Drain contractors and housing maintenance crews need to see why a drain is blocked or broken before they dig. They need a push rod drain inspection camera that one person can carry from the van to the manhole, push up the drain by hand and watch as it goes.

The picture must stay the right way up however the rod twists. It must carry typed notes, and it must be possible to record it on a USB stick. The distance paid out must be readable beside the rod as well. The wound rod must not run off by itself, and the screen must be replaceable on a standard mount.

The maker is a small builder of drain tools with its own metal shop. Tooling money is limited to €5,000 in all, and one fitter builds each set.

| Need | Target or limit |
|---|---|
| Volume | 200 sets a year |
| Rod | 60 m, for straight drains of 100 and 150 mm |
| Tightest bend for the head | 69 mm bore, 115 mm centre-line radius |
| Push or pull by hand | 200 N |
| Accessories on the head | 0.3 kg |
| Size of any one load, rod stowed | 750 x 400 x 900 mm high |
| Mass | 25 kg for any one lift, 30 kg for the set |
| Snatch load on the carrying handle | 400 N |
| Distance | shown to 0.1 m, right within 0.5 m at 60 m |
| Picture | at least 180 mm wide, screen on a VESA 75 mount |
| Supply | 12 V, 5 hours on a charge |
| Surroundings | rain and sewage, -10 to 45 °C |
| Works cost | €2,800 a set |

# The design

**What the brief fixes**

The rod is bought: 11 mm glass-fibre rod with a 5.2 mm core, a coax and four cores, 9 kg for 60 m. Its core strains by 2.6 mm over the bend radius, which governs the reel. The handle's 400 N is about twice the full reel's weight (21 kg x 9.81 = 206 N).

**Decisions**

1. **Two units.** Screen and battery on the reel would make one lift of 28 kg, over the 25 kg limit. So the reel (21 kg) and a control case (7 kg) are separate, joined by a link cable.

2. **A wide, thin coil in a wire cage.** About 32 turns, drawn as 33, lie in six layers at radii of 274 to 322 mm, so the coiled core strains at most 2.6/274 = 0.95%. A 400 mm coil would be handier, but would store it at 1.3%. Two 1 mm steel cheeks of the cage's 674 mm would weigh 5.6 kg; eight spokes and a hoop weigh 3 kg, and the rod dries. The rod's pressure puts an estimated 215 MPa in each 10 mm spoke's root, still to be tested. At 8 mm that becomes 420 MPa, above S355's yield.

3. **A stand of two tube loops.** A one-sided stand would leave the axle a cantilever and give the handle one foot. The near loop is a triangle with the axle block at its apex. The far loop is a taller gable with a crossbar at axle height. The handle joins both apexes over the coil. With 400 N straight above its near foot, the lever to its outermost point is 80 mm: 32 N m, or 96 MPa in 19 x 1.5 tube.

4. **A guide that lets the rod wind itself.** Without one, the operator lays every turn by hand. A 38 mm tube points into the cage's mouth and leaves only about 0.5 m of rod free, so that pushing the rod back turns the cage; whether that length carries the thrust without buckling is to be tested. That stretch bends tighter than the coil, to 185 mm in work: 2.6/185 = 1.4%. Acetal ends with 32 mm throats pass the 30 mm rod fittings. The outer one is a cup in which the head parks.

5. **A brake on the hub's end face.** The coil tries to unwind with an estimated 3 N m. A knob squeezes four disc springs behind a phenolic pad, 28 mm off the axis: 1 kN x 0.028 m x 0.29 friction = 8 N m. For work it is eased to 3 N m. Winding in then fights brake and coil together: 6 N m / 0.294 m = 20 N at the rod. A lock nut stops the knob at 1.24 kN and 10 N m. That thrust bends the crossbar with about 17 N m at the axle's hole, 106 MPa in the 25 x 10 bar.

6. **A fixed hollow axle.** The hub turns on two 6004 bearings 63 mm apart. A slip ring under the hub's cap keeps the picture live while the cage turns; a plug fitted after unwinding would not.

7. **Distance from the hub.** A measuring wheel would slip on wet rod and have to jump the fittings. A 50-pole magnet ring and two Hall latches give 100 counts a turn, 18.5 mm of rod each at the mean layer. The price is that a turn's length changes by about 8% either way with the layer. One mean length would read up to 1.2 m wrong midway, so the counter counts turns from the parked head and holds each layer's own length.

8. **A spring neck behind the head.** A nearly closed coil of 3.5 mm wire pushes coil on coil and bends with the drain. It is screwed on grooved ferrules, so no weld softens the wire. A wire rope inside, rated 1.2 kN, takes over after 24 mm of stretch. Plain spigots with three screws join rod, neck and head, so the cord is never twisted.

9. **A weighted camera can.** Turning the image electronically would need a sensor, a processor and cropped corners. A half-disc of brass gives (2/3)(15.5³ - 7.7³) x 10.5 mm x 8.5e-6 kg/mm³ x 9.81 = 1.9 mN m. Bearings and the bearingless slip ring take an estimated 0.2. A 60 mm skid rides over the 42 mm head, held by set screws in a groove that can also take accessories.

10. **A bought case.** A pair of moulds for a case this size would cost several times the tooling money. So a watertight hard case, 376 x 286 x 148 mm, comes drilled, and flat panels carry the contents: a 10 inch monitor on a VESA 75 yoke in the lid, and a sealed keyboard in the base. The 164 Wh LiFePO4 battery feeds a 16 W load. Half that size would last 5 hours only when new and used to the last. Its cells lie in two layers, 58 mm high in all, which leaves 6 mm between its strap and the keyboard.

**Making**

- Loops, handle, spokes, hook: bent bar or tube, with one bend radius for both loops.
- Hoop: rolled. Neck spring: coiled. Braces, crossbar, block, guide tube: sawn.
- The hub's bearing seats and the axle block's hole: machined after welding, which pulls the steel. Welded steel is then powder coated.
- Hub, axle, brake stud and pad, gland screws, rod fittings, head, acetal ends: turned. The rod's fittings and the head's shell are 316 against sewage.
- Counter box, levelling weight, skid flutes: milled.
- Panels, gaskets, plates: laser cut; yoke and battery strap also folded.
- Loom pocket: printed nylon, as it needs no mould.
- Six circuit boards: etched and populated.
- Bought: rod, case, monitor, keyboard, recorder, battery, camera, slip rings, bearings, seals, connectors.

**Cables**

The link cable enters a pot on the axle's near end. From there one lead loops to the counter box, and another runs through the axle to encoder and slip ring. The slip ring's lead is tied along a spoke to the rod's inner end. In the case, a loom crosses the hinge through two glands.

**Assembly and service**

1. Weld, machine and coat stand and cage; fit the brake's stud, springs and pad.
2. Build bearings, axle, slip ring, encoder and cap into the hub.
3. Pass the cage into the stand and bolt the axle to the crossbar; add knob, pot, guide ends and counter box.
4. Wind the rod in and anchor its inner end. Draw the outer end through the guide and terminate it.
5. Fit neck, head and skid.
6. Fit chassis, sockets, deck and screen in the case.
7. Connect the units and calibrate the distance against a tape.

Three screws and a plug release the head, or neck and head together. The brake's lock nut is reset as the pad wears.

**Check against the brief**

- Volume: the processes suit it, as no made piece needs a mould; the fitter's hours are to be timed. Bending, rolling and welding tools must be priced against the €5,000.
- Rod: met for length, 60 m, but roughly the last metre stays in the reel; if the buyer means 60 m of reach, the rod must be a metre longer. Pushing the full length up a drain: to be tested.
- Bend: met on paper. With the skid on the inner wall, its outer corner lies at 141 mm against the outer wall's 149.5. The stiff tail needs the head to tilt about 3°, for which there is room.
- 200 N: the neck's rope has six times the strength; the potted rod ends, and the push, are to be tested.
- Accessories of 0.3 kg: the groove takes their 0.3 x 9.81 = 2.9 N, in the skid's place; riding over pipe joints is to be tested.
- Size: met; the reel is 674 x 337 x 790 mm.
- Mass: met for one lift, by estimate, at 21 kg. The set's estimated 28 kg, 1.5 kg of it battery, must be weighed against the 30 kg.
- Handle: met, 96 MPa against 235.
- Distance: steps of about 20 mm meet 0.1 m, also on the reel's own counter. The 0.5 m is to be tested; the layers' lengths hold only if the coil winds alike each time.
- Picture: met, 202 mm, on VESA 75.
- Upright picture: friction of 0.2 against 1.9 mN m leaves it up to 6° off, by estimate; to be tested at -10 °C.
- Notes and recording: keyboard, text overlay and a recorder with USB socket are provided, but untried.
- Run-off: at 8 N m the brake holds the coil's estimated 3. Eased to 3 it only balances it, so the coil's torque and the wet pad's grip must be measured, and the work setting raised to hold.
- Supply: met when new and warm, 164 Wh / 16 W = 10 h. Not shown for an old pack in the cold: if they take half, 82 Wh / 16 W = 5.1 h are left, so capacity at -10 °C must be measured before the pack is settled. A full charge takes 12.8 Ah / 1.5 A = 8.5 h, so it is done overnight.
- Surroundings: to be tested. The battery charges only between 0 and 40 °C, which the buyer must be asked about, and the charger must be measured on the first sample. The sealed deck has no drain, so rain is tipped out before the lid is shut.
- Cost: not costed; parts and hours must be added up against the €2,800 before release. The bought case, mould-free parts and shared spigot joint serve it.

design.py (build123d, millimetres) builds the pieces and their assembly, and ends with product, the parts list, where each made piece names the folder of its shop programs. Its other words: bodies: what moves as one, the first standing still; joins: how the copies of a body hold; joints: a tree, each at 0 in the pose drawn; after: joints that move first; holds_by: the pair that keeps a setting, or hand, or load; flexible: thin and springy; stops: copies that meet at the end of a range; couples: gears, screws, belts and cables; cables: drawn only; order: each copy with the way it comes from, and how far; show: about six seconds of the product at work; comes_out: pulls right out; beside: lies by the product; flexes: a piece that bends as the hinge; in_place: wound, tied or threaded where it sits; yearly: how many are made in a year; spec: the ratings, loads, sizes and flows of such a product; turn: leaves its place by turning; tools: tool points with their payload; tolerances: datums, sizes and fits that matter, by piece. Part 1 of 4:

FILE: design.py
"""Push-rod drain inspection camera: a cage reel on a tube stand, 60 m of rod with a self-levelling head, and a hard-case control unit."""

import math

from build123d import *


UP = (Align.CENTER, Align.CENTER, Align.MIN)
DOWN = (Align.CENTER, Align.CENTER, Align.MAX)


def sin(degrees):
    return math.sin(math.radians(degrees))


def cos(degrees):
    return math.cos(math.radians(degrees))


def tan(degrees):
    return math.tan(math.radians(degrees))


def four(x, y):
    """The corners of a hole pattern about the origin."""
    return [(-x, -y), (x, -y), (x, y), (-x, y)]


def radial(angle, r, z):
    """A place on a round piece, with its z pointing outward."""
    return Rot(0, 0, angle) * Location((r, 0, z), (0, 90, 0))


# ---- Stand: bent tube. A path is a list of straights and (angle, radius) bends.
TUBE_D, TUBE_WALL, TUBE_BEND, SEAM = 19, 1.5, 60, 0.4
VENT_D, VENT_AT = 3, 25  # each tube is welded shut, and vents and drains here
HUB_HEIGHT, FOOT_Y = 375, 131
NEAR_FOOT, NEAR_SLOPE, NEAR_LEAN = 212, 46, 10.5
NEAR_LEG = NEAR_FOOT / cos(NEAR_SLOPE)
NEAR_TOP = 2 * TUBE_BEND + NEAR_FOOT * tan(NEAR_SLOPE) + TUBE_D / 2  # outside of the apex, along the loop's plane
NEAR_SIDE = [NEAR_FOOT - SEAM / 2, (180 - NEAR_SLOPE, TUBE_BEND), NEAR_LEG]
NEAR_PATH = [*NEAR_SIDE, (2 * NEAR_SLOPE, TUBE_BEND), *NEAR_SIDE[::-1]]
FAR_FOOT, FAR_LEG, FAR_SLOPE, GABLE_SLOPE = 208, 340, 83, 42
GABLE = (FAR_FOOT - FAR_LEG * cos(FAR_SLOPE)) / cos(GABLE_SLOPE)
FAR_TOP = TUBE_D / 2 + 2 * TUBE_BEND + FAR_LEG * sin(FAR_SLOPE) + GABLE * sin(GABLE_SLOPE)  # middle of the apex
FAR_SIDE = [FAR_FOOT - SEAM / 2, (180 - FAR_SLOPE, TUBE_BEND), FAR_LEG, (FAR_SLOPE - GABLE_SLOPE, TUBE_BEND), GABLE]
FAR_PATH = [*FAR_SIDE, (2 * GABLE_SLOPE, TUBE_BEND), *FAR_SIDE[::-1]]
BRACE_D, BRACE_X = 6, 204
BRACE_L = 2 * FOOT_Y - TUBE_D
BAR_L, BAR_H, BAR_T = 480, 25, 10
BAR_CORNER, BAR_EDGE = 1, 0.5  # chamfers, as a hand meets the crossbar at the brake knob
BAR_Y = FOOT_Y - TUBE_D / 2 - BAR_T  # the crossbar's inner face
BOLT_HOLE, BRAKE_OFFSET, BRAKE_THREAD = 12.5, 28, 10
BLOCK_W, BLOCK_T, BLOCK_Y, BLOCK_TOP = 30, 24, -71, 21
BLOCK_HOLE, BLOCK_SCREW = 20.2, 5  # reamed in line with the crossbar's hole once the stand is welded
BLOCK_FOOT = TUBE_D / 2 + (NEAR_TOP - (BLOCK_Y + FOOT_Y) * sin(NEAR_LEAN)) / cos(NEAR_LEAN) - HUB_HEIGHT

HANDLE_TOP, HANDLE_FAR, HANDLE_BEND = 773, 72, 50
RISER_LEAN, DROP_LEAN, TAIL_LEAN, COPE_SHORT = 14, 10, 45, 4
RISER = (HANDLE_TOP - HUB_HEIGHT - BLOCK_TOP) / cos(RISER_LEAN)  # corner to corner, like the next three
BRIDGE = HANDLE_FAR - BLOCK_Y + RISER * sin(RISER_LEAN)
DROP = ((HANDLE_TOP - FAR_TOP) * sin(TAIL_LEAN) - (FOOT_Y - HANDLE_FAR) * cos(TAIL_LEAN)) / sin(TAIL_LEAN - DROP_LEAN)
TAIL = (FOOT_Y - HANDLE_FAR - DROP * sin(DROP_LEAN)) / sin(TAIL_LEAN)
HANDLE_TURNS = (90 + RISER_LEAN, 90 - DROP_LEAN, DROP_LEAN - TAIL_LEAN)
SETBACKS = [HANDLE_BEND * tan(abs(turn) / 2) for turn in HANDLE_TURNS]
HANDLE_PATH = [RISER - SETBACKS[0], (HANDLE_TURNS[0], HANDLE_BEND), BRIDGE - SETBACKS[0] - SETBACKS[1], (HANDLE_TURNS[1], HANDLE_BEND),
               DROP - SETBACKS[1] - SETBACKS[2], (HANDLE_TURNS[2], HANDLE_BEND), TAIL - SETBACKS[2] - COPE_SHORT]
GRIP_D, GRIP_L = 33, 100
GRIP_PATH = [GRIP_L, (62, HANDLE_BEND)]
HOOK_D, HOOK_AT, BAR_CHAMFER = 8, 121, 1
HOOK_PATH = [27, (90 + RISER_LEAN, 16), 58]

PLATE_T = 4
# The guide tube lies on a plate across the far loop's gable, and reaches into the cage's mouth, inside the hoop. Only 0.5 m of rod is free behind it:
# against the running brake a push of 20 N winds the cage, and a pull of 5 N unwinds it, plus 5 to 10 N of drag in the two throats
GUIDE_D, GUIDE_WALL, GUIDE_L, GUIDE_YAW = 38, 2, 195, 12
GUIDE_PLATE, GUIDE_AT, GUIDE_BACK = (80, 40), 83, 85  # the tubes cross so far down the gable's straight, and from the guide's inner end

# Turned pieces are lists of (diameter, z) corners: the skin, the bore, and grooves as (diameter, from, to).
# Liner and cup each sit over an end of the guide tube, which lies on z = 0, and are held by two countersunk screws
LINER_D, LINER_L, LINER_TAIL, LINER_SEAT, LINER_SCREWS, LINER_SCREWS_AT = 51, 14, 14, GUIDE_D + 0.4, (90, 270), 7
THROAT_D, THROAT_R, THROAT_AT = 32, 10, 4  # termination and neck pass through it
THROAT_CORNER = THROAT_AT + THROAT_R * tan(22.5)  # where the 45 degree flank would meet the throat
LINER_SKIN = [(LINER_D - 1, -LINER_TAIL), (LINER_D, 0.5 - LINER_TAIL), (LINER_D, LINER_L - 1), (LINER_D - 2, LINER_L)]
LINER_SOCKET = [(LINER_SEAT + 1, -LINER_TAIL), (LINER_SEAT, 0.5 - LINER_TAIL), (LINER_SEAT, 0), (GUIDE_D - 2 * GUIDE_WALL, 0), (THROAT_D, 2), (THROAT_D, THROAT_CORNER)]
LINER_BORE = [*LINER_SOCKET, (THROAT_D + 2 * (LINER_L - THROAT_CORNER), LINER_L)]
CUP_D, CUP_ROOM, CUP_L, CUP_SHOULDER, CUP_BELL = 70, 62, 94, 16, 6  # it reaches past the head's window, and stands 30 mm clear of the spokes
CUP_SKIN = [*LINER_SKIN[:2], (LINER_D, THROAT_AT), (CUP_D, CUP_SHOULDER), (CUP_D, CUP_L - 0.5), (CUP_D - 1, CUP_L)]
CUP_BORE = [*LINER_SOCKET, (CUP_ROOM, THROAT_CORNER + (CUP_ROOM - THROAT_D) / 2), (CUP_ROOM, CUP_L - CUP_BELL), (CUP_D - 3, CUP_L)]

# ---- Cage. The wound rod presses 480 N on each spoke: 215 MPa at its root.
SPOKES, SPOKE_D, SPOKE_PHASE, DISH = 8, 10, 10, 20
CAGE_R, CAGE_HALF, WRAP_R, HOOP_R, HOOP_D = 332, 49, 39, 222, 8
ROOT_R = 32
SPOKE_L = (CAGE_R - WRAP_R * (1 + sin(DISH)) - ROOT_R) / cos(DISH)
ROOT_Y = WRAP_R * (1 - cos(DISH)) - CAGE_HALF + SPOKE_L * sin(DISH)
# The free rod rides on the hoop. Each spoke's tail leans out and butts on the hoop's outside, and its weld is ground flush on the coil's side
HOOP_Y, SPOKE_LEAN = 58, 7
SPOKE_TAIL = (CAGE_R - WRAP_R - HOOP_R) * cos(SPOKE_LEAN) + (HOOP_Y - CAGE_HALF + WRAP_R) * sin(SPOKE_LEAN) - HOOP_D / 2
SPOKE_PATH = [SPOKE_L, (90 + DISH, WRAP_R), 2 * (CAGE_HALF - WRAP_R), (90 - SPOKE_LEAN, WRAP_R), SPOKE_TAIL]
ROD_D, ROD_LAYERS = 11, ((3, 0), (6, 0), (7, 0), (8, 0), (5, -1), (4, -1))  # from the outside in: each layer's turns, and its shift in turns
COIL_R = CAGE_R - SPOKE_D / 2 - ROD_D / 2
TURN_PER_MM = math.degrees(1 / (COIL_R - 2.5 * ROD_D))  # of the cage, at the coil's mean turn
# The free rod, back from its termination into the coil, as arcs: (radius, angle, y at the end).
# In work it bends to 185 mm at the tightest, which strains its 5.2 mm glass core 1.4%
ROD_ARCS = [(260, 25, 44), (200, 35, 24), (215, 35, 17), (215, 30, 16)]

BEARING_D, BEARING_OD, BEARING_W = 20, 42, 12  # 6004
NEAR_BEARING, FAR_BEARING = 6, 69
HUB_D, HUB_L, NOSE_D, HUB_STOCK_BORE = 70, 91, 60, 38
HUB_CONE = [(d, ROOT_Y + (d / 2 - ROOT_R) / tan(DISH)) for d in (NOSE_D, HUB_D)]  # square to the spokes
HUB_SKIN = [(NOSE_D - 1.4, 0), (NOSE_D, 2), *HUB_CONE, (HUB_D, HUB_L - 0.5), (HUB_D - 1, HUB_L)]
HUB_SEAT = BEARING_OD - 0.01  # bored once the spokes are welded on, to JS7, which is near M7 of the bearing, as the outer rings turn under the load
HUB_BORE = [(BEARING_OD + 1, 0), (HUB_SEAT, 0.5), (HUB_SEAT, HUB_L - 0.5), (BEARING_OD + 1, HUB_L)]
HUB_SCREW_GROOVE = (58, 8, 12.5)
BORE_CLIP_T, BORE_CLIP_GROOVE, BORE_CLIP_SLOT = 1.75, 44.5, 1.85  # DIN 472, 42
HUB_CLIP_GROOVES = [(BORE_CLIP_GROOVE, NEAR_BEARING - BORE_CLIP_SLOT, NEAR_BEARING), (BORE_CLIP_GROOVE, FAR_BEARING + BEARING_W, FAR_BEARING + BEARING_W + BORE_CLIP_SLOT)]
RING_PCD, RING_SCREWS, RING_THREAD_DEPTH = 51, 3, 8
SPACER_L = FAR_BEARING - NEAR_BEARING - BEARING_W
SPACER_SKIN = [(40.8, 0), (41.8, 0.5), (41.8, SPACER_L - 0.5), (40.8, SPACER_L)]
SPACER_BORE = [(36, 0), (36, SPACER_L)]
SEAL_W = 7

AXLE_D, AXLE_WAY, AXLE_THREAD = BEARING_D - 0.02, 10.2, 12
# The axle is 4.5 shorter than the gap between block and crossbar. Its far pilot enters the crossbar, its near one the pot's nose
AXLE_PILOT, AXLE_PILOT_L, AXLE_SPARE = 15, 2.5, 4.5
AXLE_TO = BAR_Y + AXLE_PILOT_L
AXLE_FROM = BLOCK_Y + BLOCK_T / 2 + AXLE_SPARE + AXLE_PILOT_L
AXLE_SHOULDER, BAR_HOLE = AXLE_FROM + AXLE_PILOT_L, AXLE_PILOT + 0.2
AXLE_TAPS, AXLE_ENGAGED = (13.5, 18), 10.5  # near and far; the hollow bolt stops short of the wire hole
AXLE_SKIN = [(AXLE_PILOT - 1, AXLE_FROM), (AXLE_PILOT, AXLE_FROM + 0.5), (AXLE_PILOT, AXLE_SHOULDER), (AXLE_D - 1, AXLE_SHOULDER), (AXLE_D, AXLE_SHOULDER + 2),
             (AXLE_D, BAR_Y - 2), (AXLE_D - 1, BAR_Y), (AXLE_PILOT, BAR_Y), (AXLE_PILOT, AXLE_TO - 0.5), (AXLE_PILOT - 1, AXLE_TO)]
SHAFT_CLIP_T, SHAFT_CLIP_GROOVE, SHAFT_CLIP_SLOT = 1.2, 19, 1.3  # DIN 471, 20
AXLE_GROOVES = [(SHAFT_CLIP_GROOVE, NEAR_BEARING - SHAFT_CLIP_SLOT, NEAR_BEARING), (SHAFT_CLIP_GROOVE, FAR_BEARING + BEARING_W, FAR_BEARING + BEARING_W + SHAFT_CLIP_SLOT)]
WIRE_HOLE, WIRE_HOLE_AT = 6, -37

CAP_D, CAP_END, CAP_FLOOR, CAP_LIP, CAP_SEAT = 68, -49, -40, 16, 35
MAGNET_D, MAGNET_BORE, MAGNET_T, MAGNET_POLES = 50, 40, 3, 50
CAP_SKIN = [(CAP_D - 4, CAP_END), (CAP_D, CAP_END + 2), (CAP_D, CAP_LIP - 0.5), (CAP_D - 1, CAP_LIP)]
CAP_BORE = [(24, CAP_END), (24, CAP_FLOOR - SEAL_W), (CAP_SEAT, CAP_FLOOR - SEAL_W), (CAP_SEAT, CAP_FLOOR - 0.5), (CAP_SEAT + 1, CAP_FLOOR), (MAGNET_D + 0.1, CAP_FLOOR), (MAGNET_D + 0.1, CAP_FLOOR + 2),
            (57, CAP_FLOOR + 2), (57, 0), (NOSE_D + 0.1, 0), (NOSE_D + 0.1, CAP_LIP - 1.5), (NOSE_D + 1.1, CAP_LIP)]
CAP_SEAL_GROOVE = (62.4, 3, 5)  # the O-ring lies in the cap, behind its screws' holes, and meets only the hub's lead-in
CAP_SCREWS_AT, CAP_GLAND_AT, CAP_FLAT, CAP_FLAT_W = sum(HUB_SCREW_GROOVE[1:]) / 2, -14, 33.2, 15
RING_L, RING_FLANGE, RING_PILOT, STATOR_END = 24, 2, 2, -33
# The rotor is centred in the hub's bore and carries the stator. That floats on the axle, and a screw's head in its notch keeps it from turning
STATOR_BORE, STATOR_NOTCH, STATOR_NOTCH_L, STATOR_SCREW_AT = 20.6, 5.8, 8, -29
BOARD_T = 1.6
ENCODER_D, ENCODER_BORE, ENCODER_SCREWS, HALL_R = 52, 21, [(-14, 0), (14, 0)], 22.5
ENCODER_PADS, ENCODER_WAY, ENCODER_WAY_D = (0, 18.2), (-10, 10), 4  # the stator's leads come through the way
ENCODER_FLAT = 18  # the rotor's lead passes here, and is drawn out through its open gland as the cap goes on

# Brake: four disc springs lie between stud and pad. 210 degrees of knob take the drag from nothing to 8 N m, at 1 kN on the bearing.
# The knob's lock nut meets the crossbar at 10 N m, so that a pulled rod turns the cage before it bends to under 140 mm.
# The nut is reset as the pad wears; screwed back, the stud's collar meets the crossbar
PAD_D, PAD_FACE, PAD_L, PAD_HOLE, PAD_HOLE_L, PAD_WASHER = 20, 13, 9, 10.2, 5.5, 2
PAD_SKIN = [(PAD_FACE, 0), (PAD_D, 3.5), (PAD_D, PAD_L - 0.3), (PAD_D - 0.6, PAD_L)]
DISCS, DISC_BORE, DISC_T, DISC_FITTED = 4, 10.2, 1.1, 1.33  # DIN 2093 A 20, 1.55 high when free
DISCS_AT = PAD_L + PAD_WASHER
BRAKE_PITCH, BRAKE_TRAVEL, BRAKE_OVER, BRAKE_NUT = 1.5, 2, 0.2, 5
BRAKE_TURN, BRAKE_RUN = 360 * BRAKE_TRAVEL / BRAKE_PITCH, 135  # right off, and for work: 3 N m, with which the coiled rod tries to unwind
KNOB_D, KNOB_H, KNOB_HUB, KNOB_HUB_H, KNOB_INSERT, KNOB_INSERT_L, KNOB_TAPPED = 50, 34, 18, 17, 13, 19, 18  # DIN 6336
KNOB_AT = BAR_Y + BAR_T + BRAKE_OVER + BRAKE_NUT - HUB_L
STUD_TIP, STUD_SEAT, STUD_COLLAR, STUD_END = PAD_L - PAD_HOLE_L + 1, DISCS_AT + DISCS * DISC_FITTED, BAR_Y - BRAKE_TRAVEL - HUB_L, KNOB_AT + 14
STUD_SKIN = [(BRAKE_THREAD - 1, STUD_TIP), (BRAKE_THREAD, STUD_TIP + 0.5), (BRAKE_THREAD, STUD_SEAT), (PAD_D, STUD_SEAT), (PAD_D, STUD_COLLAR), (BRAKE_THREAD, STUD_COLLAR),
             (BRAKE_THREAD, STUD_END - 1), (BRAKE_THREAD - 2, STUD_END)]
STUD_RELIEF = (8, STUD_COLLAR, STUD_COLLAR + 2.5)

# ---- Junction pot on the axle's near end, and the counter box below it
POT_D, POT_L, POT_FLOOR, POT_BORE, POT_THREAD, POT_PLUG_L, POT_RELIEF = 40, 44, 4, 27, 32, 10, 2.5
POT_PORTS_AT, POT_FLAT, POT_FLAT_W = 17, 18, 18
# The pot's nose slides in the axle block, and takes up 2 mm either way of the welded stand's width
POT_NOSE, POT_FLOAT = BLOCK_HOLE - 0.3, 2
POT_Y = BLOCK_Y - BLOCK_T / 2 - POT_FLOAT
POT_TIP = POT_Y - AXLE_SHOULDER
POT_SKIN = [(POT_NOSE - 1, POT_TIP), (POT_NOSE, POT_TIP + 0.5), (POT_NOSE, 0), (POT_D - 1, 0), (POT_D, 0.5), (POT_D, POT_L - 0.5), (POT_D - 1, POT_L)]
JUNCTION_D, JUNCTION_PLUGS = 30, {"link": (0, -7), "axle": (0, 0), "counter": (0, 7)}  # the board lies under the pot's plug
POT_STEP = POT_L - POT_PLUG_L - 0.3
POT_SEAT = POT_STEP - BOARD_T
POT_INSIDE = [(AXLE_PILOT + 0.1, POT_TIP), (AXLE_PILOT + 0.1, POT_TIP + AXLE_PILOT_L + 0.5), (BOLT_HOLE, POT_TIP + AXLE_PILOT_L + 0.5), (BOLT_HOLE, POT_FLOOR), (POT_BORE, POT_FLOOR),
              (POT_BORE, POT_SEAT), (JUNCTION_D + 0.5, POT_SEAT), (JUNCTION_D + 0.5, POT_STEP), (POT_THREAD, POT_STEP), (POT_THREAD, POT_L)]
POT_GROOVE = (POT_THREAD + 0.5, POT_STEP, POT_STEP + POT_RELIEF)
BONDED_SEAL_T = 1.5
NIPPLE_L, NIPPLE_HEX, NIPPLE_HEAD, NIPPLE_WAY = BONDED_SEAL_T + POT_FLOOR + AXLE_FROM - POT_Y + AXLE_ENGAGED, 17, 5, 7
NIPPLE_THREAD_L, NIPPLE_SKIN = 15, [(AXLE_THREAD - 2, -NIPPLE_L), (AXLE_THREAD, 1 - NIPPLE_L), (AXLE_THREAD, 0)]

BOX_AT, BOX_HALF, BOX_TOP_HALF, BOX_SIDE, BOX_H, BOX_CORNER = 245, 104, 60, 22, 68, 8
BOX_DEPTH, BOX_WALL, BOX_PORT_WALL, BOX_BOSS, BOX_FILLET, BOX_EDGE = 19, 3, 6, 7, 3.5, 0.8
BOX_SCREWS = [(-96, 8), (96, 8), (53, 60), (-53, 60)]
FOAM_T, FOAM_FITTED, BOX_SPACER_D = 3, 2, 8  # closed-cell gaskets, squeezed a third against spacers or bosses
DISPLAY_AT, SIGHT, WINDOW, WINDOW_T = (0, 32), (36, 14), (44, 22), 1.5
WINDOW_SEAT = (WINDOW[0] + 0.4, WINDOW[1] + 0.4)
COUNTER_SIZE, COUNTER_HOLES, COUNTER_Z = (82, 40), four(36, 15), 11
POST_D, POST_TAPPED, POST_DRILLED = 8, 4.5, 6
BOX_PORT_Z, BOX_GLAND_X, BUTTONS_X, SMALL_GLAND, LEAD_D = 8.5, 36, (-18, -36), 8, 4
COUNTER_PLUGS = {"lead": (-14, 13), "buttons": (16, 13)}
PIN_PITCH, DISPLAY_PIN, DISPLAY_PIN_HOLE = 2.54, 0.64, 1  # the display's pins are soldered from the board's other side
DISPLAY_ROWS = ((-9, 4), (9, 3))  # (y, pins): the signal row and the grounded row differ, so the display goes in one way only
DISPLAY_PINS = [((k - (pins - 1) / 2) * PIN_PITCH, y) for y, pins in DISPLAY_ROWS for k in range(pins)]

# ---- Camera end, along its own z from the termination's tail
# Nothing turns once it is wired. Each socket is screwed into its carrier before it is soldered, and the carrier is pushed in over a chamber for the slack.
# Ferrules and anchor slide on plain spigots, seat steel on steel, and are held by three countersunk screws outside the carrier's seal.
SOCKET_THREAD, SOCKET_PITCH, SOCKET_TAIL, SOCKET_CUPS, SOCKET_FACE, SOCKET_DEEP, PLUG_L, LEAD_PLUG_L = 10, 0.75, 12, 3, 3, 7, 33, 43  # M8 connector, IEC 61076-2-104
SOCKET_CORE, SOCKET_SEAT_D, SOCKET_SEAT = SOCKET_THREAD - SOCKET_PITCH, 12.5, 0.8  # the seat squeezes a 1 mm O-ring by a fifth
PLUG_AT = SOCKET_FACE - SOCKET_DEEP
PLUG_INSIDE, LEAD_PLUG_INSIDE = 22, 31  # where each plug's lead meets its contacts
COLLAR_D, SPIGOT_D, SPIGOT_L, SPIGOT_SCREWS_AT, SPIGOT_SCREWS, CARRIER_SCREW = 30, 24, 16, 12, (90, 210, 330), 30
SCREW_SUNK, SCREW_HOLE, SCREW_HEAD = 0.4, 3.4, 6.72  # ISO 10642 M3
CHAMBER_D, CHAMBER_L, CARRIER_SEAT, CARRIER_HEAD = 15, SOCKET_TAIL + SOCKET_CUPS + 12, 17, 7
CARRIER_SKIN = [(CHAMBER_D - 1.05, -SOCKET_TAIL), (CHAMBER_D - 0.05, 0.5 - SOCKET_TAIL), (CHAMBER_D - 0.05, -CARRIER_HEAD), (CARRIER_SEAT - 0.1, -CARRIER_HEAD), (CARRIER_SEAT - 0.1, -0.3), (CARRIER_SEAT - 0.7, 0)]
CARRIER_BORE = [(SOCKET_THREAD, -SOCKET_TAIL), (SOCKET_THREAD, -SOCKET_SEAT), (SOCKET_SEAT_D, -SOCKET_SEAT), (SOCKET_SEAT_D, 0)]
CARRIER_SEAL_GROOVE, CARRIER_SCREW_GROOVE = (12.6, -10.5, -8.5), (15, SPIGOT_SCREWS_AT - SPIGOT_L - 1.6, SPIGOT_SCREWS_AT - SPIGOT_L + 1.6)
SPIGOT_SKIN = [(COLLAR_D - 0.6, 0), (SPIGOT_D, 0), (SPIGOT_D, SPIGOT_L - 0.8), (SPIGOT_D - 1.6, SPIGOT_L)]  # from its shoulder, like the bore
SPIGOT_BORE = [(CHAMBER_D, SPIGOT_L - CHAMBER_L), (CHAMBER_D, SPIGOT_L - CARRIER_HEAD - 0.8), (CHAMBER_D + 0.8, SPIGOT_L - CARRIER_HEAD), (CARRIER_SEAT, SPIGOT_L - CARRIER_HEAD),
               (CARRIER_SEAT, SPIGOT_L - 0.3), (CARRIER_SEAT + 0.6, SPIGOT_L)]
SPIGOT_MOUTH = [(SPIGOT_D + 0.7, 0), (SPIGOT_D + 0.1, 0.3)]
TAIL_D, TAIL_END, COLLAR_AT, POTTED_TO, ROD_WAY = 24, 20, 24, 40, 11.1
TERMINATION_END = POTTED_TO + CHAMBER_L
TERMINATION_L = TERMINATION_END - SPIGOT_L
TERMINATION_SKIN = [(TAIL_END, 0), (TAIL_D, 6), (TAIL_D, COLLAR_AT - 6), (COLLAR_D, COLLAR_AT), (COLLAR_D, TERMINATION_L - 0.3), *[(d, TERMINATION_L + z) for d, z in SPIGOT_SKIN]]
# The gland screw shortens the rubber sleeve by 12%, which then grips the jacket 0.3 deep all round.
GLAND_THREAD, GLAND_TAPPED, GLAND_HEX, GLAND_HEAD, GLAND_L, GLAND_WAY, GLAND_RELIEF = 16, 9, 17, 12, 10, 11.3, (14.6, 0, 1.5)
SLEEVE_D, SLEEVE_L, SLEEVE_FITTED = 15, 10, 8.8
SLEEVE_END = GLAND_L + SLEEVE_FITTED
GLAND_SKIN = [(14.5, -GLAND_HEAD), (TAIL_END, -GLAND_HEAD / 2), (TAIL_END, 0), (GLAND_THREAD, 0), (GLAND_THREAD, 6.4), (SLEEVE_D - 0.2, 7), (SLEEVE_D - 0.2, GLAND_L)]
GLAND_BORE = [(GLAND_WAY + 1.7, -GLAND_HEAD), (GLAND_WAY, 5 - GLAND_HEAD), (GLAND_WAY, GLAND_L)]
TERMINATION_BORE = [(GLAND_THREAD, 0), (GLAND_THREAD, GLAND_TAPPED), (SLEEVE_D, GLAND_TAPPED), (SLEEVE_D, SLEEVE_END), (ROD_WAY, SLEEVE_END), (ROD_WAY, POTTED_TO),
                    *[(d, TERMINATION_L + z) for d, z in SPIGOT_BORE]]
POTTING_KEY = (13, 22, 28)  # the jacket ends in this groove; its end, the braid and the core are potted in epoxy, which keys into it
LUG_AT, LUG_L, LUG_SPOKE = 226, 18, 5  # the anchor, on a spoke
LUG_SKIN = [(COLLAR_D - 1, 0), (COLLAR_D, 0.5), (COLLAR_D, LUG_L - 0.5), (COLLAR_D - 1, LUG_L)]
LUG_BORE = [*SPIGOT_MOUTH, (SPIGOT_D + 0.1, LUG_L)]
TIES_AT, TIE_W, TIE_T, TIE_HEAD = (100, 170), 2.5, 1, 4.5  # two cable ties hold the slip ring's lead on that spoke, clear of the stand
LEAD_OFFSET, LEAD_BEND = (SPOKE_D + LEAD_D) / 2, 14
# The neck is wound all but closed from hard-drawn spring wire, and pushes coil on coil. Bent 90 degrees it takes 1.2 N m, at 250 MPa in the wire.
# Each end is screwed three turns into a right-hand groove on a ferrule's nose. It grips there, and a pull or a turn back only wraps the wire tighter.
NECK_D, NECK_WIRE, NECK_PITCH, NECK_COILS, NECK_GRIP = 29.7, 3.5, 3.6, 42, 0.38  # the widest spring of a batch still grips
NECK_L, NECK_BORE = NECK_COILS * NECK_PITCH, NECK_D - 2 * NECK_WIRE
NOSE_ROOT, NOSE_CREST, NOSE_GROOVE, NOSE_RELIEF_D, NOSE_RELIEF = NECK_BORE + NECK_GRIP, 24.8, 2.25, 22.8, 1.5 * NECK_PITCH  # the groove has a flat floor, and flanks 60 degrees apart
FERRULE_L, FERRULE_NOSE, FERRULE_ROOM, FERRULE_WAY = 25, 16, 22, 12
# The safety rope is 7 x 7 stainless under a nylon coat, 1.2 kN. It has 24 mm of slack, so that only a jammed head draws it taut.
ROPE_D, ROPE_R, ROPE_HOLE, ROPE_MOUTH, ROPE_TURNS, ROPE_STOP_D, ROPE_STOP_L = 2, 8.7, 2.2, 4, 1.5, 4, 5
FERRULE_END = FERRULE_L + FERRULE_NOSE
FERRULE_SKIN = [(COLLAR_D - 0.6, 0), (COLLAR_D, 0.3), (COLLAR_D, FERRULE_L), (NOSE_CREST, FERRULE_L), (NOSE_CREST, FERRULE_END - 0.8), (NOSE_CREST - 1.6, FERRULE_END)]
FERRULE_RELIEF = (NOSE_RELIEF_D, FERRULE_L, FERRULE_L + NOSE_RELIEF)
FERRULE_BORE = [*SPIGOT_MOUTH, (SPIGOT_D + 0.1, FERRULE_ROOM), (FERRULE_WAY, FERRULE_ROOM), (FERRULE_WAY, FERRULE_END)]
NECK_AT = TERMINATION_L + FERRULE_L

# ---- Head, along its own z from the foot of the housing's taper
HEAD_D, HEAD_TAPER, HOUSING_L, BEZEL_AT, BEZEL_THREAD, HEAD_L = 42, 6, 71, 61, 39, 77
# The skid slides on over the bezel, and two set screws hold it in a groove. With it the head passes a 115 mm bend in a 69 mm bore both ways.
SKID_D, SKID_HUB, SKID_END, SKID_FROM, SKID_TO, SKID_RAMP, SKID_FINS, FIN_T, FIN_ROOT = 60, 48, 46, 8, 72, 16, 4, 8, 6
SKID_GROOVE, SKID_SCREWS = (40, 37.75, 42.25), (45, 225)
SKID_SCREWS_AT = sum(SKID_GROOVE[1:]) / 2
SPANNER_HOLE, SPANNER_DEPTH, SPANNER_AT, NOTCH_W, NOTCH_DEPTH = 4, 3, 4, 4, 1.5  # for a pin spanner on the housing, and a key in the bezel's rim
HEAD_AT = NECK_AT + NECK_L + FERRULE_L + HEAD_TAPER
HEAD_TAIL = -HEAD_TAPER - SPIGOT_L
# The can hangs on two open, oiled C3 bearings, clear of its bush. The slip ring has no bearing or seal: eight gold wires press 0.03 N each on rings of 4 mm.
# Brushes take 0.15 mN m and bearings 0.05, against the weight's 1.9.
# The front bearing locates it: an O-ring behind the window presses bush and sleeve on the outer ring, and that on its shoulder, with about 150 N. The rear outer ring floats.
# The front inner ring sits between the can's collar and a snap ring, which takes the knock when the head runs into a blockage.
RACE_W, REAR_RACE, REAR_RACE_OD, REAR_RACE_AT, FRONT_RACE, FRONT_RACE_OD, FRONT_RACE_AT = 5, 15, 24, 8, 17, 26, 18  # 6802 and 6803
RACES_END = FRONT_RACE_AT + RACE_W
REAR_SEAT, FRONT_SEAT = REAR_RACE + 0.01, FRONT_RACE + 0.01  # near k6
CAN_CLIP_T, CAN_CLIP_W, CAN_CLIP_GROOVE, CAN_CLIP_SLOT, CAN_CLIP_GAP = 1.2, 1.75, 16.4, 1.3, 3  # snap ring SW 17, which has no lugs to meet the outer ring
HEAD_BORE, HEAD_ROOM, BUSH_AT, WEB_AT, WEB_END = 34, 32, 57, HEAD_TAIL + CHAMBER_L, 7
CAPSULE_D, CAPSULE_L, CAPSULE_SHAFT, CAPSULE_SEAT = 12.5, 12, 5, 5.3  # its shaft is bedded in silicone, so that it can't bind
HOUSING_SKIN = [*[(d, -HEAD_TAPER - z) for d, z in SPIGOT_SKIN[:0:-1]], (COLLAR_D, -HEAD_TAPER), (HEAD_D, 0), (HEAD_D, BEZEL_AT - 0.3), (HEAD_D - 0.6, BEZEL_AT),
                (BEZEL_THREAD, BEZEL_AT), (BEZEL_THREAD, HOUSING_L - 0.7), (BEZEL_THREAD - 1.4, HOUSING_L)]
HOUSING_BORE = [*[(d, -HEAD_TAPER - z) for d, z in SPIGOT_BORE[::-1]], (CAPSULE_SEAT, WEB_AT), (CAPSULE_SEAT, WEB_END), (REAR_RACE_OD, WEB_END),
                (REAR_RACE_OD, FRONT_RACE_AT - 0.3), (REAR_RACE_OD + 0.4, FRONT_RACE_AT), (FRONT_RACE_OD, FRONT_RACE_AT), (FRONT_RACE_OD, RACES_END - 0.8), (FRONT_RACE_OD + 0.6, RACES_END - 0.5),
                (HEAD_BORE, RACES_END - 0.5), (HEAD_BORE, HOUSING_L - 1), (HEAD_BORE + 0.8, HOUSING_L)]
HOUSING_RELIEF = (37.5, BEZEL_AT, BEZEL_AT + 2)
PANE_SPIGOT, PANE_FLANGE, PANE_FLANGE_D, PANE_NOSE, PANE_PLAY, SAPPHIRE_D, SAPPHIRE_T = 5, 3, 37.4, 33, 0.1, 14, 4
PANE_AT, PANE_BACK, PANE_FRONT = HOUSING_L - PANE_SPIGOT, HOUSING_L + PANE_FLANGE, HEAD_L - 0.5
LIP_AT = PANE_BACK + PANE_PLAY  # the bezel seats on the housing's shoulder, and only keeps the window in
# A black tube runs from the lamp board to the front face, so that no light of the lamp reaches lens or sapphire but by way of the pipe.
HOOD_TAIL, HOOD_D, HOOD_WAY, HOOD_AT, HOOD_STEP, SAPPHIRE_AT = 13, 16.4, 11, 63.8, 71, PANE_FRONT - SAPPHIRE_T
HOOD_SKIN = [(HOOD_TAIL - 0.6, HOOD_AT), (HOOD_TAIL, HOOD_AT + 0.3), (HOOD_TAIL, HOOD_STEP), (HOOD_D, HOOD_STEP), (HOOD_D, PANE_FRONT)]
HOOD_BORE = [(HOOD_WAY, HOOD_AT), (HOOD_WAY, SAPPHIRE_AT), (SAPPHIRE_D + 0.3, SAPPHIRE_AT), (SAPPHIRE_D + 0.3, PANE_FRONT)]
PANE_SKIN = [(HEAD_BORE - 0.7, PANE_AT), (HEAD_BORE - 0.1, PANE_AT + 0.3), (HEAD_BORE - 0.1, HOUSING_L), (PANE_FLANGE_D, HOUSING_L), (PANE_FLANGE_D, PANE_BACK), (PANE_NOSE, PANE_BACK),
             (PANE_NOSE, PANE_FRONT - 0.5), (PANE_NOSE - 1, PANE_FRONT)]
PANE_BORE = [(HOOD_TAIL + 0.2, PANE_AT), (HOOD_TAIL + 0.2, HOOD_STEP), (HOOD_D + 0.5, HOOD_STEP), (HOOD_D + 0.5, PANE_FRONT)]  # room for an elastic bond
PANE_GROOVE = (31.6, PANE_AT + 1.6, PANE_AT + 3.6)
BEZEL_SKIN = [(HEAD_D - 0.6, BEZEL_AT), (HEAD_D, BEZEL_AT + 0.3), (HEAD_D, HEAD_L - 2.5), (HEAD_D - 5, HEAD_L)]
BEZEL_BORE = [(BEZEL_THREAD, BEZEL_AT), (BEZEL_THREAD, LIP_AT), (PANE_NOSE + 0.3, LIP_AT), (PANE_NOSE + 0.3, HEAD_L)]
BEZEL_RELIEF = (BEZEL_THREAD + 0.2, LIP_AT - 2, LIP_AT)
CAN_D, CAN_AT, CAN_FLOOR, CAN_END, CAN_COLLAR, CAN_WAY, MODULE_D, MODULE_AT, MODULE_END, LAMP_D = 31, 35, 37, 63, 19.5, 5, 28, 40, 55, 29.4
LENS_AT, LENS_D, LENS_L = 60, 10, 11.5
LAMP_AT, LAMP_BORE, LAMP_PADS_X = CAN_END - BOARD_T, 11, 9.5
CAN_SKIN = [(REAR_RACE - 0.6, REAR_RACE_AT), (REAR_SEAT, REAR_RACE_AT + 0.3), (REAR_SEAT, REAR_RACE_AT + RACE_W), (FRONT_RACE - 0.2, REAR_RACE_AT + RACE_W), (FRONT_SEAT, REAR_RACE_AT + RACE_W + 0.3),
            (FRONT_SEAT, RACES_END), (CAN_COLLAR, RACES_END), (CAN_COLLAR, CAN_AT), (CAN_D - 0.6, CAN_AT), (CAN_D, CAN_AT + 0.3), (CAN_D, CAN_END)]
CAN_WAIST, CAN_GROOVE = (15, RACES_END + 1, CAN_AT), (CAN_CLIP_GROOVE, FRONT_RACE_AT - CAN_CLIP_SLOT, FRONT_RACE_AT)
CAN_BORE = [(CAPSULE_D + 0.1, REAR_RACE_AT), (CAPSULE_D + 0.1, REAR_RACE_AT + CAPSULE_L), (CAN_WAY, REAR_RACE_AT + CAPSULE_L), (CAN_WAY, CAN_FLOOR), (MODULE_D - 1.4, CAN_FLOOR), (MODULE_D - 1.4, MODULE_AT),
            (MODULE_D + 0.1, MODULE_AT), (MODULE_D + 0.1, LAMP_AT), (LAMP_D + 0.1, LAMP_AT), (LAMP_D + 0.1, CAN_END)]
CAN_SLOT, CAN_SLOT_END = 3, 59  # the lamp's two wires lie in this slot, outside the module's boards, and are bedded in silicone
RACE_SLEEVE_SKIN = [(HEAD_BORE - 0.7, RACES_END), (HEAD_BORE - 0.1, RACES_END + 0.3), (HEAD_BORE - 0.1, BUSH_AT)]
RACE_SLEEVE_BORE = [(REAR_RACE_OD, RACES_END), (REAR_RACE_OD, RACES_END + 1), (HEAD_ROOM, RACES_END + 1), (HEAD_ROOM, BUSH_AT)]
BUSH_END = PANE_AT - 1.15  # the gap squeezes a 1.5 mm O-ring
BUSH_SKIN = [(HEAD_BORE - 0.45, BUSH_AT), (HEAD_BORE - 0.05, BUSH_AT + 0.2), (HEAD_BORE - 0.05, BUSH_END)]
BUSH_BORE = [(CAN_D + 0.8, BUSH_AT), (CAN_D + 0.8, CAN_END + 0.5), (29, CAN_END + 0.5), (29, BUSH_END)]  # the can meets it only in a knock
WEIGHT_D, WEIGHT_BORE, WEIGHT_T, WEIGHT_SCREW_R, WEIGHT_TAPPED, WEIGHT_DRILLED = CAN_D, CAN_WAIST[0] + 0.4, 10.5, 11.3, 5.5, 7
WEIGHT_SCREWS = [(WEIGHT_SCREW_R * cos(a), WEIGHT_SCREW_R * sin(a)) for a in (225, 315)]
SKID_SKIN = [(SKID_END, SKID_FROM), (SKID_D, SKID_FROM + SKID_RAMP), (SKID_D, SKID_TO - SKID_RAMP), (SKID_END, SKID_TO)]
SKID_BORE = [(HEAD_D + 1.2, SKID_FROM), (HEAD_D + 0.2, SKID_FROM + 0.5), (HEAD_D + 0.2, SKID_TO)]

# ---- Control case: x to the right, y toward the hinge. The lid and what it carries are drawn shut, from the rim's face.
CASE_AT, CASE_TURN, LID_OPEN = (-441, -338), 38.6, 113
RIM, RIM_CORNER, RIM_H, RIM_T = (376, 286), 28, 100, 16
SHELL, MOUTH, ROOM, SHELL_WALL, LID_H = (348, 258), (344, 254), (336, 246), 5, 48
LEDGE, LID_LEDGE, SHEET_T = 13, 12, 2
PANEL, PANEL_CORNER = (342, 252), 13
HINGE_Y, HINGE_X, KNUCKLE_R, KNUCKLE_L, HINGE_LUG, PIN_D = 154, 92, 6, 34, 10, 4
LATCH_X, LATCH_W, LATCH_Y, LATCH_Z, RIB_T = 100, 29, -150, 22, 4
BAIL_Y, BAIL_Z, BAIL_HALF, BAIL_DROP = -138, 74, 68, 40
DECK_Z = RIM_H - LEDGE + FOAM_FITTED  # underside
DECK_SIDE_SCREWS, DECK_EDGE_SCREWS = four(160, 63), four(80, 117)
DECK_SCREWS, SURROUND_SCREWS = DECK_SIDE_SCREWS + DECK_EDGE_SCREWS, [*four(153, 112), (0, -112), (0, 112)]
KEY_PITCH, KEYS_AT, KEYBOARD_STUDS = 19, (0, -31), [*four(140, 71), *four(47, 71)]
KEY_ROWS = [[1, 1, 1, 1, 5, 1, 1, 1, 1, 1, 1], [2.25, *[1] * 10, 1.75, 1], [1.75, *[1] * 10, 2.25, 1], [1.5, *[1] * 11, 1.5, 1], [1] * 15, [1] * 15]
KEY_FIELD = (sum(KEY_ROWS[0]) * KEY_PITCH, len(KEY_ROWS) * KEY_PITCH)
KEY_PLINTH, KEY_TOP, KEY_LAMPS, KEY_LAMPS_X = 2.5, 8, (42, 7), 101  # the window of the lock lamps stands behind the top row
KEY_PLAY, KEY_GASKET, KEY_FLANGE, KEY_FLANGE_T = 0.5, 9, (KEY_FIELD[0] + 20, KEY_FIELD[1] + 36), 3
NYLON_T = 0.8  # sealing washers under the screws of deck and surround
BOND_T = 1  # monitor and loom pocket are sealed to the surround by a closed ring of waterproof tape, which needs no squeeze
DIMMER_AT, LOOM_AT, SWITCH_AT, SWITCH_CUT, SWITCH_BEZEL, LOOM_GLAND, LOOM_D = (-101, 82), (47, 108), (88, 84), (30.4, 22.2), (40, 32), 12, 6
SWITCH_BODY = (SWITCH_CUT[0] - 0.2, SWITCH_CUT[1] - 0.2)
SCREEN, SCREEN_AT, MONITOR, MONITOR_AT, MONITOR_DEPTH = (202, 149), (-11, -14), (231, 166), (-3.5, -15), 24
MONITOR_CUT = (MONITOR[0] - 8, MONITOR[1] - 8)
BEZEL_T, TAB, TAB_X, EYE, EYE_Y = 3, (36, 9), 6, (8, 12, 2), 52
MENU_X, MENU_STRIP, MENU_KEYS = 104.5, (15, 154), [*[19 * k - 61 for k in range(6)], 68]
VESA, VESA_HOLE = four(37.5, 37.5), 5  # VESA 75
HAT_FOOT, HAT_HOLE_AT, HAT_BEND = 20, 13, 2  # of monitor yoke and battery strap, from the outside of the leg
YOKE_W, YOKE_SPAN, YOKE_H, YOKE_HOLE = 100, 236, MONITOR_DEPTH - BOND_T - SHEET_T, 4
YOKE_HOLES = four(35, YOKE_SPAN / 2 + SHEET_T + HAT_HOLE_AT)
YOKE_STUDS = [(MONITOR_AT[0] - y, MONITOR_AT[1] + x) for x, y in YOKE_HOLES]
SURROUND_Z = LID_LEDGE - FOAM_FITTED - SHEET_T  # its face
POCKET, POCKET_AT, POCKET_DEPTH, POCKET_WALL, POCKET_BARB, POCKET_PLAY = (112, 36), (70, 104), 33, 2, 0.7, 0.2
POCKET_RIM, POCKET_CUT = (POCKET[0] + 6, POCKET[1] + 6), (POCKET[0] + 0.4, POCKET[1] + 0.4)
POCKET_PORT = (POCKET_WALL - POCKET[0] / 2, -4, 17)  # the loom's gland, inside the pocket's end wall
CHASSIS, CHASSIS_Z, CHASSIS_SCREWS = (304, 220), 12, four(145, 100)
BATTERY, BATTERY_AT, BATTERY_PAD, BATTERY_PAD_FITTED = (116, 142, 58), (-66, -32), (30, 100, 6), 4  # sixteen 26650 cells, in two layers
BATTERY_SUNK = CHASSIS_Z + SHEET_T - SHELL_WALL - BATTERY_PAD_FITTED  # it stands on a pad on the case's floor, in a window of the chassis
STRAP_W, STRAP_SPAN, STRAP_H, STRAP_HOLE = 40, BATTERY[0] + 6, BATTERY[2] - BATTERY_SUNK, 5  # it lies across the case
STRAP_HOLES = [(0, side * (STRAP_SPAN / 2 + SHEET_T + HAT_HOLE_AT)) for side in (-1, 1)]
STRAP_SCREWS = [(BATTERY_AT[0] - y, BATTERY_AT[1] + x) for x, y in STRAP_HOLES]
RECORDER, RECORDER_AT, RECORDER_SCREWS = (100, 66, 24), (-70, 75), [(-57, 0), (57, 0)]
CONTROL, CONTROL_AT, CONTROL_HOLES, CONTROL_Z = (110, 90), (85, 10), four(50, 40), CHASSIS_Z + 10
CONTROL_PLUGS = {"power": (-32, -37), "reel": (26, -37), "video": (2, -37), "dimmer": (-36, 37), "keyboard": (-16, 37), "recorder": (6, 37), "monitor": (30, 37)}
CHARGER, CHARGER_AT, CHARGER_HOLES, CHARGER_PLUGS = (80, 40), (80, 82), four(35, 15), {"inlet": (23, -13), "battery": (-21, -13)}
BOARD_POSTS = [(x + u, y + v) for (x, y), holes in ((CONTROL_AT, CONTROL_HOLES), (CHARGER_AT, CHARGER_HOLES)) for u, v in holes]
SOCKET_Z, LINK_SOCKET_Y, VIDEO_SOCKET_Y, CHARGE_SOCKET_Y, FUSE_Y = 64, 2, -62, 48, 84
USB_SOCKET_Y, USB_THREAD = 20, 20  # in the left wall, for the stick that takes the recording
WASHER_T, WASHER_FITTED = 1, 0.8  # rubber, under each socket's flange
SOCKET_FLANGE, LINK_NOSE, VIDEO_NOSE, CHARGE_NOSE, SOCKET_CAP_DEPTH = 2.5, 16, 15, 10, 7
TAG, TAG_T, TAG_HOLE, TAG_EYE, TAG_RING, TAG_RING_T, LABEL = (70, 135), 0.5, 12, 6, 15, 0.2, (72, 112)
POUCH, POUCH_AT, POUCH_FILM = (82, 136), (-1, 12), 0.3  # its corner, from the label's
REEL_TAG_AT, TWINE_D, KNOT_Y = (-42, 72, 703), 1.5, 14
TAPE_FROM, TAPE_ARC, TAPE_T, LABEL_BEHIND, LABEL_TILT = 20, 16, 0.5, 11, 14


def half_section(skin, bore=None, grooves=(), recesses=()):
    """Half of a turned piece's section, on the XZ plane: grooves are cut in the skin, recesses in the bore."""
    bore = bore or [(0, skin[0][1]), (0, skin[-1][1])]
    outside = max(d for d, _ in skin) + 2
    with BuildSketch(Plane.XZ) as section:
        with BuildLine():
            Polyline(*[(d / 2, z) for d, z in [*skin, *bore[::-1]]], close=True)
        make_face()
        for inner, outer, start, end in [*[(d, outside, a, b) for d, a, b in grooves], *[(0, d, a, b) for d, a, b in recesses]]:
            with Locations((inner / 2, start)):
                Rectangle((outer - inner) / 2, end - start, align=(Align.MIN, Align.MIN), mode=Mode.SUBTRACT)
    return section.sketch


def centre_line(path):
    """The line of a bent bar: from the origin along +X, bending in the XY plane."""
    at, heading = Vector(0, 0), Vector(1, 0)
    with BuildLine() as line:
        for step in path:
            leg = JernArc(at, heading, step[1], step[0]) if isinstance(step, tuple) else Line(at, at + heading * step)
            at, heading = leg @ 1, leg % 1
    return line.wire()


def bent(path, d, bore=0):
    with BuildPart() as bar:
        with BuildSketch(Plane.YZ):
            Circle(d / 2)
            if bore:
                Circle(bore / 2, mode=Mode.SUBTRACT)
        sweep(path=centre_line(path))
    return bar.part

def bent_tube(path, vent_side):
    with BuildPart() as tube:
        add(bent(path, TUBE_D, TUBE_D - 2 * TUBE_WALL))
        with Locations(Location((VENT_AT, 0, 0), (-90 * vent_side, 0, 0))):
            Cylinder(VENT_D / 2, TUBE_D, align=UP, mode=Mode.SUBTRACT)
    return tube.part


def bent_bar(path, d):
    with BuildPart() as bar:
        add(bent(path, d))
        chamfer(bar.faces().filter_by(GeomType.PLANE).edges(), BAR_CHAMFER)
    return bar.part


def sleeve(d, bore, length):
    with BuildPart() as ring:
        with BuildSketch():
            Circle(d / 2)
            if bore:
                Circle(bore / 2, mode=Mode.SUBTRACT)
        extrude(amount=length)
    return ring.part


def turned(skin, bore=None, grooves=(), recesses=()):
    with BuildPart() as piece:
        revolve(half_section(skin, bore, grooves, recesses), Axis.Z)
    return piece.part


def moved(points, at):
    return [(at[0] + x, at[1] + y) for x, y in points]


# ---- Stand

def make_near_loop():
    return bent_tube(NEAR_PATH, -1)


def make_far_loop():
    return bent_tube(FAR_PATH, -1)


def cope_centre():
    line = centre_line(HANDLE_PATH)
    return line @ 1 + (line % 1) * COPE_SHORT


def make_handle():
    with BuildPart() as handle:
        add(bent_tube(HANDLE_PATH, 1))
        with Locations(cope_centre()):  # saddle on the far loop
            Cylinder(TUBE_D / 2, 2 * TUBE_D, mode=Mode.SUBTRACT)
    return handle.part


def make_grip():
    return bent(GRIP_PATH, GRIP_D, TUBE_D)


def make_brace():
    return sleeve(BRACE_D, 0, BRACE_L)


def make_cable_hook():
    return bent_bar(HOOK_PATH, HOOK_D)


def crossbar_outline():
    with BuildSketch() as outline:
        Rectangle(BAR_L, BAR_H)
        chamfer(outline.vertices(), BAR_CORNER)
    return outline.sketch


def make_crossbar():
    with BuildPart() as bar:
        with BuildSketch(Plane.XZ):
            add(crossbar_outline())
        extrude(amount=BAR_T / 2, both=True)
        chamfer(bar.faces().filter_by(Axis.Y).edges(), BAR_EDGE)
        with BuildSketch(Plane.XZ):
            Circle(BAR_HOLE / 2)
            with Locations((-BRAKE_OFFSET, 0)):
                Circle(BRAKE_THREAD / 2)
        extrude(amount=BAR_T, both=True, mode=Mode.SUBTRACT)
    return bar.part


def make_axle_block():
    half = BLOCK_T / 2
    with BuildPart() as block:
        with BuildSketch(Plane.YZ):
            Polygon(*[(y, BLOCK_FOOT - y * tan(NEAR_LEAN)) for y in (-half, half)], *[(y, BLOCK_TOP + y * tan(RISER_LEAN)) for y in (half, -half)], align=None)
        extrude(amount=BLOCK_W / 2, both=True)
        Cylinder(BLOCK_HOLE / 2, 2 * BLOCK_T, rotation=(90, 0, 0), mode=Mode.SUBTRACT)
        with Locations(radial(0, 0, 0)):  # M5, for the screw that locks the pot's nose
            Cylinder(BLOCK_SCREW / 2, BLOCK_W, align=UP, mode=Mode.SUBTRACT)
    return block.part


def make_guide_plate():
    with BuildPart() as plate:
        with BuildSketch():
            RectangleRounded(*GUIDE_PLATE, 5)
        extrude(amount=PLATE_T)
    return plate.part


def guide_holes(d):
    """Where the screws of liner and cup meet a diameter, along the guide tube."""
    return [radial(angle, d / 2, z) for z in (LINER_SCREWS_AT, GUIDE_L - LINER_SCREWS_AT) for angle in LINER_SCREWS]


def make_guide_tube():
    with BuildPart() as tube:
        add(sleeve(GUIDE_D, GUIDE_D - 2 * GUIDE_WALL, GUIDE_L))
        with Locations(*guide_holes(GUIDE_D)):  # M3
            Hole(1.5, 2 * GUIDE_WALL)
    return tube.part


def throated(skin, bore):
    """A piece that sits over an end of the guide tube, with a rounded throat for the rod."""
    with BuildPart() as piece:
        add(turned(skin, bore))
        fillet(piece.edges().filter_by(GeomType.CIRCLE).group_by(SortBy.RADIUS)[0].sort_by(Axis.Z)[-1], THROAT_R)
        with Locations(*[radial(angle, LINER_D / 2, -LINER_SCREWS_AT) for angle in LINER_SCREWS]):
            CounterSinkHole(SCREW_HOLE / 2, SCREW_HEAD / 2 + SCREW_SUNK, 9, 90)
    return piece.part


def make_guide_liner():
    return throated(LINER_SKIN, LINER_BORE)


def make_head_cup():
    return throated(CUP_SKIN, CUP_BORE)


def box_outline():
    with BuildSketch() as outline:
        Polygon((-BOX_HALF, 0), (BOX_HALF, 0), (BOX_HALF, BOX_SIDE), (BOX_TOP_HALF, BOX_H), (-BOX_TOP_HALF, BOX_H), (-BOX_HALF, BOX_SIDE), align=None)
        fillet(outline.vertices(), BOX_CORNER)
    return outline.sketch


def box_room():
    with BuildSketch() as room:
        add(box_outline())
        offset(amount=-BOX_WALL - BOX_FILLET)
        with Locations(*BOX_SCREWS):
            Circle(BOX_BOSS + BOX_FILLET, mode=Mode.SUBTRACT)
        with Locations((0, BOX_H)):
            Rectangle(2 * BOX_HALF, BOX_PORT_WALL + BOX_FILLET, align=(Align.CENTER, Align.MAX), mode=Mode.SUBTRACT)
        offset(amount=BOX_FILLET)
    return room.sketch


def make_box_plate():
    with BuildPart() as plate:
        extrude(box_outline(), PLATE_T)
        with Locations(*BOX_SCREWS):
            Hole(2)  # M4
    return plate.part


def make_box_gasket():
    with BuildPart() as gasket:
        extrude(box_outline(), FOAM_T)
        extrude(box_room(), FOAM_T, mode=Mode.SUBTRACT)
        with Locations(*BOX_SCREWS):
            Hole(BOX_SPACER_D / 2)
    return gasket.part


def make_counter_box():
    front = BOX_DEPTH - BOX_WALL
    with BuildPart() as box:
        extrude(box_outline(), BOX_DEPTH)
        chamfer(box.faces().sort_by(Axis.Z)[-1].edges(), BOX_EDGE)
        extrude(box_room(), front, mode=Mode.SUBTRACT)
        with Locations(*[(*at, COUNTER_Z) for at in moved(COUNTER_HOLES, DISPLAY_AT)]):  # posts for the board
            Cylinder(POST_D / 2, front - COUNTER_Z, align=UP)
            Cylinder(1.5, POST_TAPPED, align=UP, mode=Mode.SUBTRACT)  # M3
            Cylinder(1.25, POST_DRILLED, align=UP, mode=Mode.SUBTRACT)
        for size, depth in ((SIGHT, BOX_WALL), (WINDOW_SEAT, WINDOW_T)):
            with BuildSketch(Plane.XY.offset(BOX_DEPTH)):
                with Locations(DISPLAY_AT):
                    RectangleRounded(*size, BOX_FILLET)
            extrude(amount=-depth, mode=Mode.SUBTRACT)
        with Locations(*BOX_SCREWS):
            Hole(2.25)
        with Locations(*[Location((x, BOX_H, BOX_PORT_Z), (-90, 0, 0)) for x in (BOX_GLAND_X, *BUTTONS_X)]):  # gland M8, and two buttons M8 x 0.75
            Cylinder(SMALL_GLAND / 2, BOX_PORT_WALL, align=DOWN, mode=Mode.SUBTRACT)
    return box.part


def make_counter_window():
    with BuildPart() as window:
        with BuildSketch():
            RectangleRounded(*WINDOW, BOX_FILLET)
        extrude(amount=WINDOW_T)
    return window.part


def circuit_board(size, holes):
    with BuildPart() as board:
        with BuildSketch():
            Rectangle(*size)
            with Locations(*holes):
                Circle(1.6, mode=Mode.SUBTRACT)
        extrude(amount=BOARD_T)
    return board.part


def make_counter_board():
    with BuildPart() as board:
        add(circuit_board(COUNTER_SIZE, COUNTER_HOLES))
        with Locations(*DISPLAY_PINS):
            Hole(DISPLAY_PIN_HOLE / 2)
    return board.part


def make_counter_display():
    with BuildPart() as display:
        Box(*WINDOW, 4.5, align=UP)
        with Locations(*DISPLAY_PINS):
            Box(DISPLAY_PIN, DISPLAY_PIN, BOARD_T + 1.4, align=DOWN)
    return display.part


def make_junction_board():
    return sleeve(JUNCTION_D, 0, BOARD_T)


def make_junction_pot():
    with BuildPart() as pot:
        revolve(half_section(POT_SKIN, POT_INSIDE, recesses=[POT_GROOVE]), Axis.Z)
        for turn, thread in (((0, -90, 0), 12), ((-90, 0, 0), SMALL_GLAND)):  # glands of the link cable and the counter's lead, each on a flat
            with Locations(Location((0, 0, POT_PORTS_AT), turn)):
                Cylinder(thread / 2, POT_D, align=UP, mode=Mode.SUBTRACT)
                with Locations((0, 0, POT_FLAT)):
                    Box(POT_FLAT_W, POT_FLAT_W, POT_D, align=UP, mode=Mode.SUBTRACT)
    return pot.part


def make_hollow_bolt():
    with BuildPart() as bolt:
        with BuildSketch():
            RegularPolygon(NIPPLE_HEX / 2, 6, major_radius=False)
        extrude(amount=NIPPLE_HEAD)
        revolve(half_section(NIPPLE_SKIN), Axis.Z)
        Hole(NIPPLE_WAY / 2)
    return bolt.part


def make_axle():
    with BuildPart() as axle:
        revolve(half_section(AXLE_SKIN, [(AXLE_WAY, AXLE_FROM), (AXLE_WAY, AXLE_TO)], AXLE_GROOVES,
                             [(AXLE_THREAD, AXLE_FROM, AXLE_FROM + AXLE_TAPS[0]), (AXLE_THREAD, AXLE_TO - AXLE_TAPS[1], AXLE_TO)]), Axis.Z)
        with Locations(Location((0, 0, WIRE_HOLE_AT), (-90, 0, 0))):  # the wires come in from below
            Cylinder(WIRE_HOLE / 2, AXLE_D, align=UP, mode=Mode.SUBTRACT)
        with Locations(radial(-90, 0, STATOR_SCREW_AT)):  # M3
            Cylinder(1.5, AXLE_D, align=UP, mode=Mode.SUBTRACT)
    return axle.part


def make_brake_pad():
    with BuildPart() as pad:
        revolve(half_section(PAD_SKIN), Axis.Z)
        with Locations((0, 0, PAD_L)):
            Hole(PAD_HOLE / 2, PAD_HOLE_L)
    return pad.part


def make_brake_stud():
    return turned(STUD_SKIN, grooves=[STUD_RELIEF])


# ---- Cage

def make_spoke():
    return bent_bar(SPOKE_PATH, SPOKE_D)


def make_hoop():
    with BuildPart() as hoop:
        Torus(HOOP_R, HOOP_D / 2)
    return hoop.part


def make_hub():
    with BuildPart() as hub:
        revolve(half_section(HUB_SKIN, HUB_BORE, [HUB_SCREW_GROOVE], HUB_CLIP_GROOVES), Axis.Z)
        with PolarLocations(RING_PCD / 2, RING_SCREWS):  # M3, for the slip ring
            Cylinder(1.5, RING_THREAD_DEPTH, align=UP, mode=Mode.SUBTRACT)
            Cylinder(1.25, RING_THREAD_DEPTH + 2, align=UP, mode=Mode.SUBTRACT)
    return hub.part


def make_bearing_spacer():
    return turned(SPACER_SKIN, SPACER_BORE)


def make_hub_cap():
    with BuildPart() as cap:
        revolve(half_section(CAP_SKIN, CAP_BORE, recesses=[CAP_SEAL_GROOVE]), Axis.Z)
        with Locations(*[Rot(0, 0, 360 / RING_SCREWS * k) * Location((0, 0, CAP_SCREWS_AT), (0, 90, 0)) for k in range(RING_SCREWS)]):  # M4
            Cylinder(2, CAP_D, align=UP, mode=Mode.SUBTRACT)
        with Locations(Location((0, 0, CAP_GLAND_AT), (0, -90, 0))):  # the spoke lead's gland, on a flat
            Cylinder(SMALL_GLAND / 2, CAP_D, align=UP, mode=Mode.SUBTRACT)
            with Locations((0, 0, CAP_FLAT)):
                Box(CAP_FLAT_W, CAP_FLAT_W, CAP_D, align=UP, mode=Mode.SUBTRACT)
    return cap.part
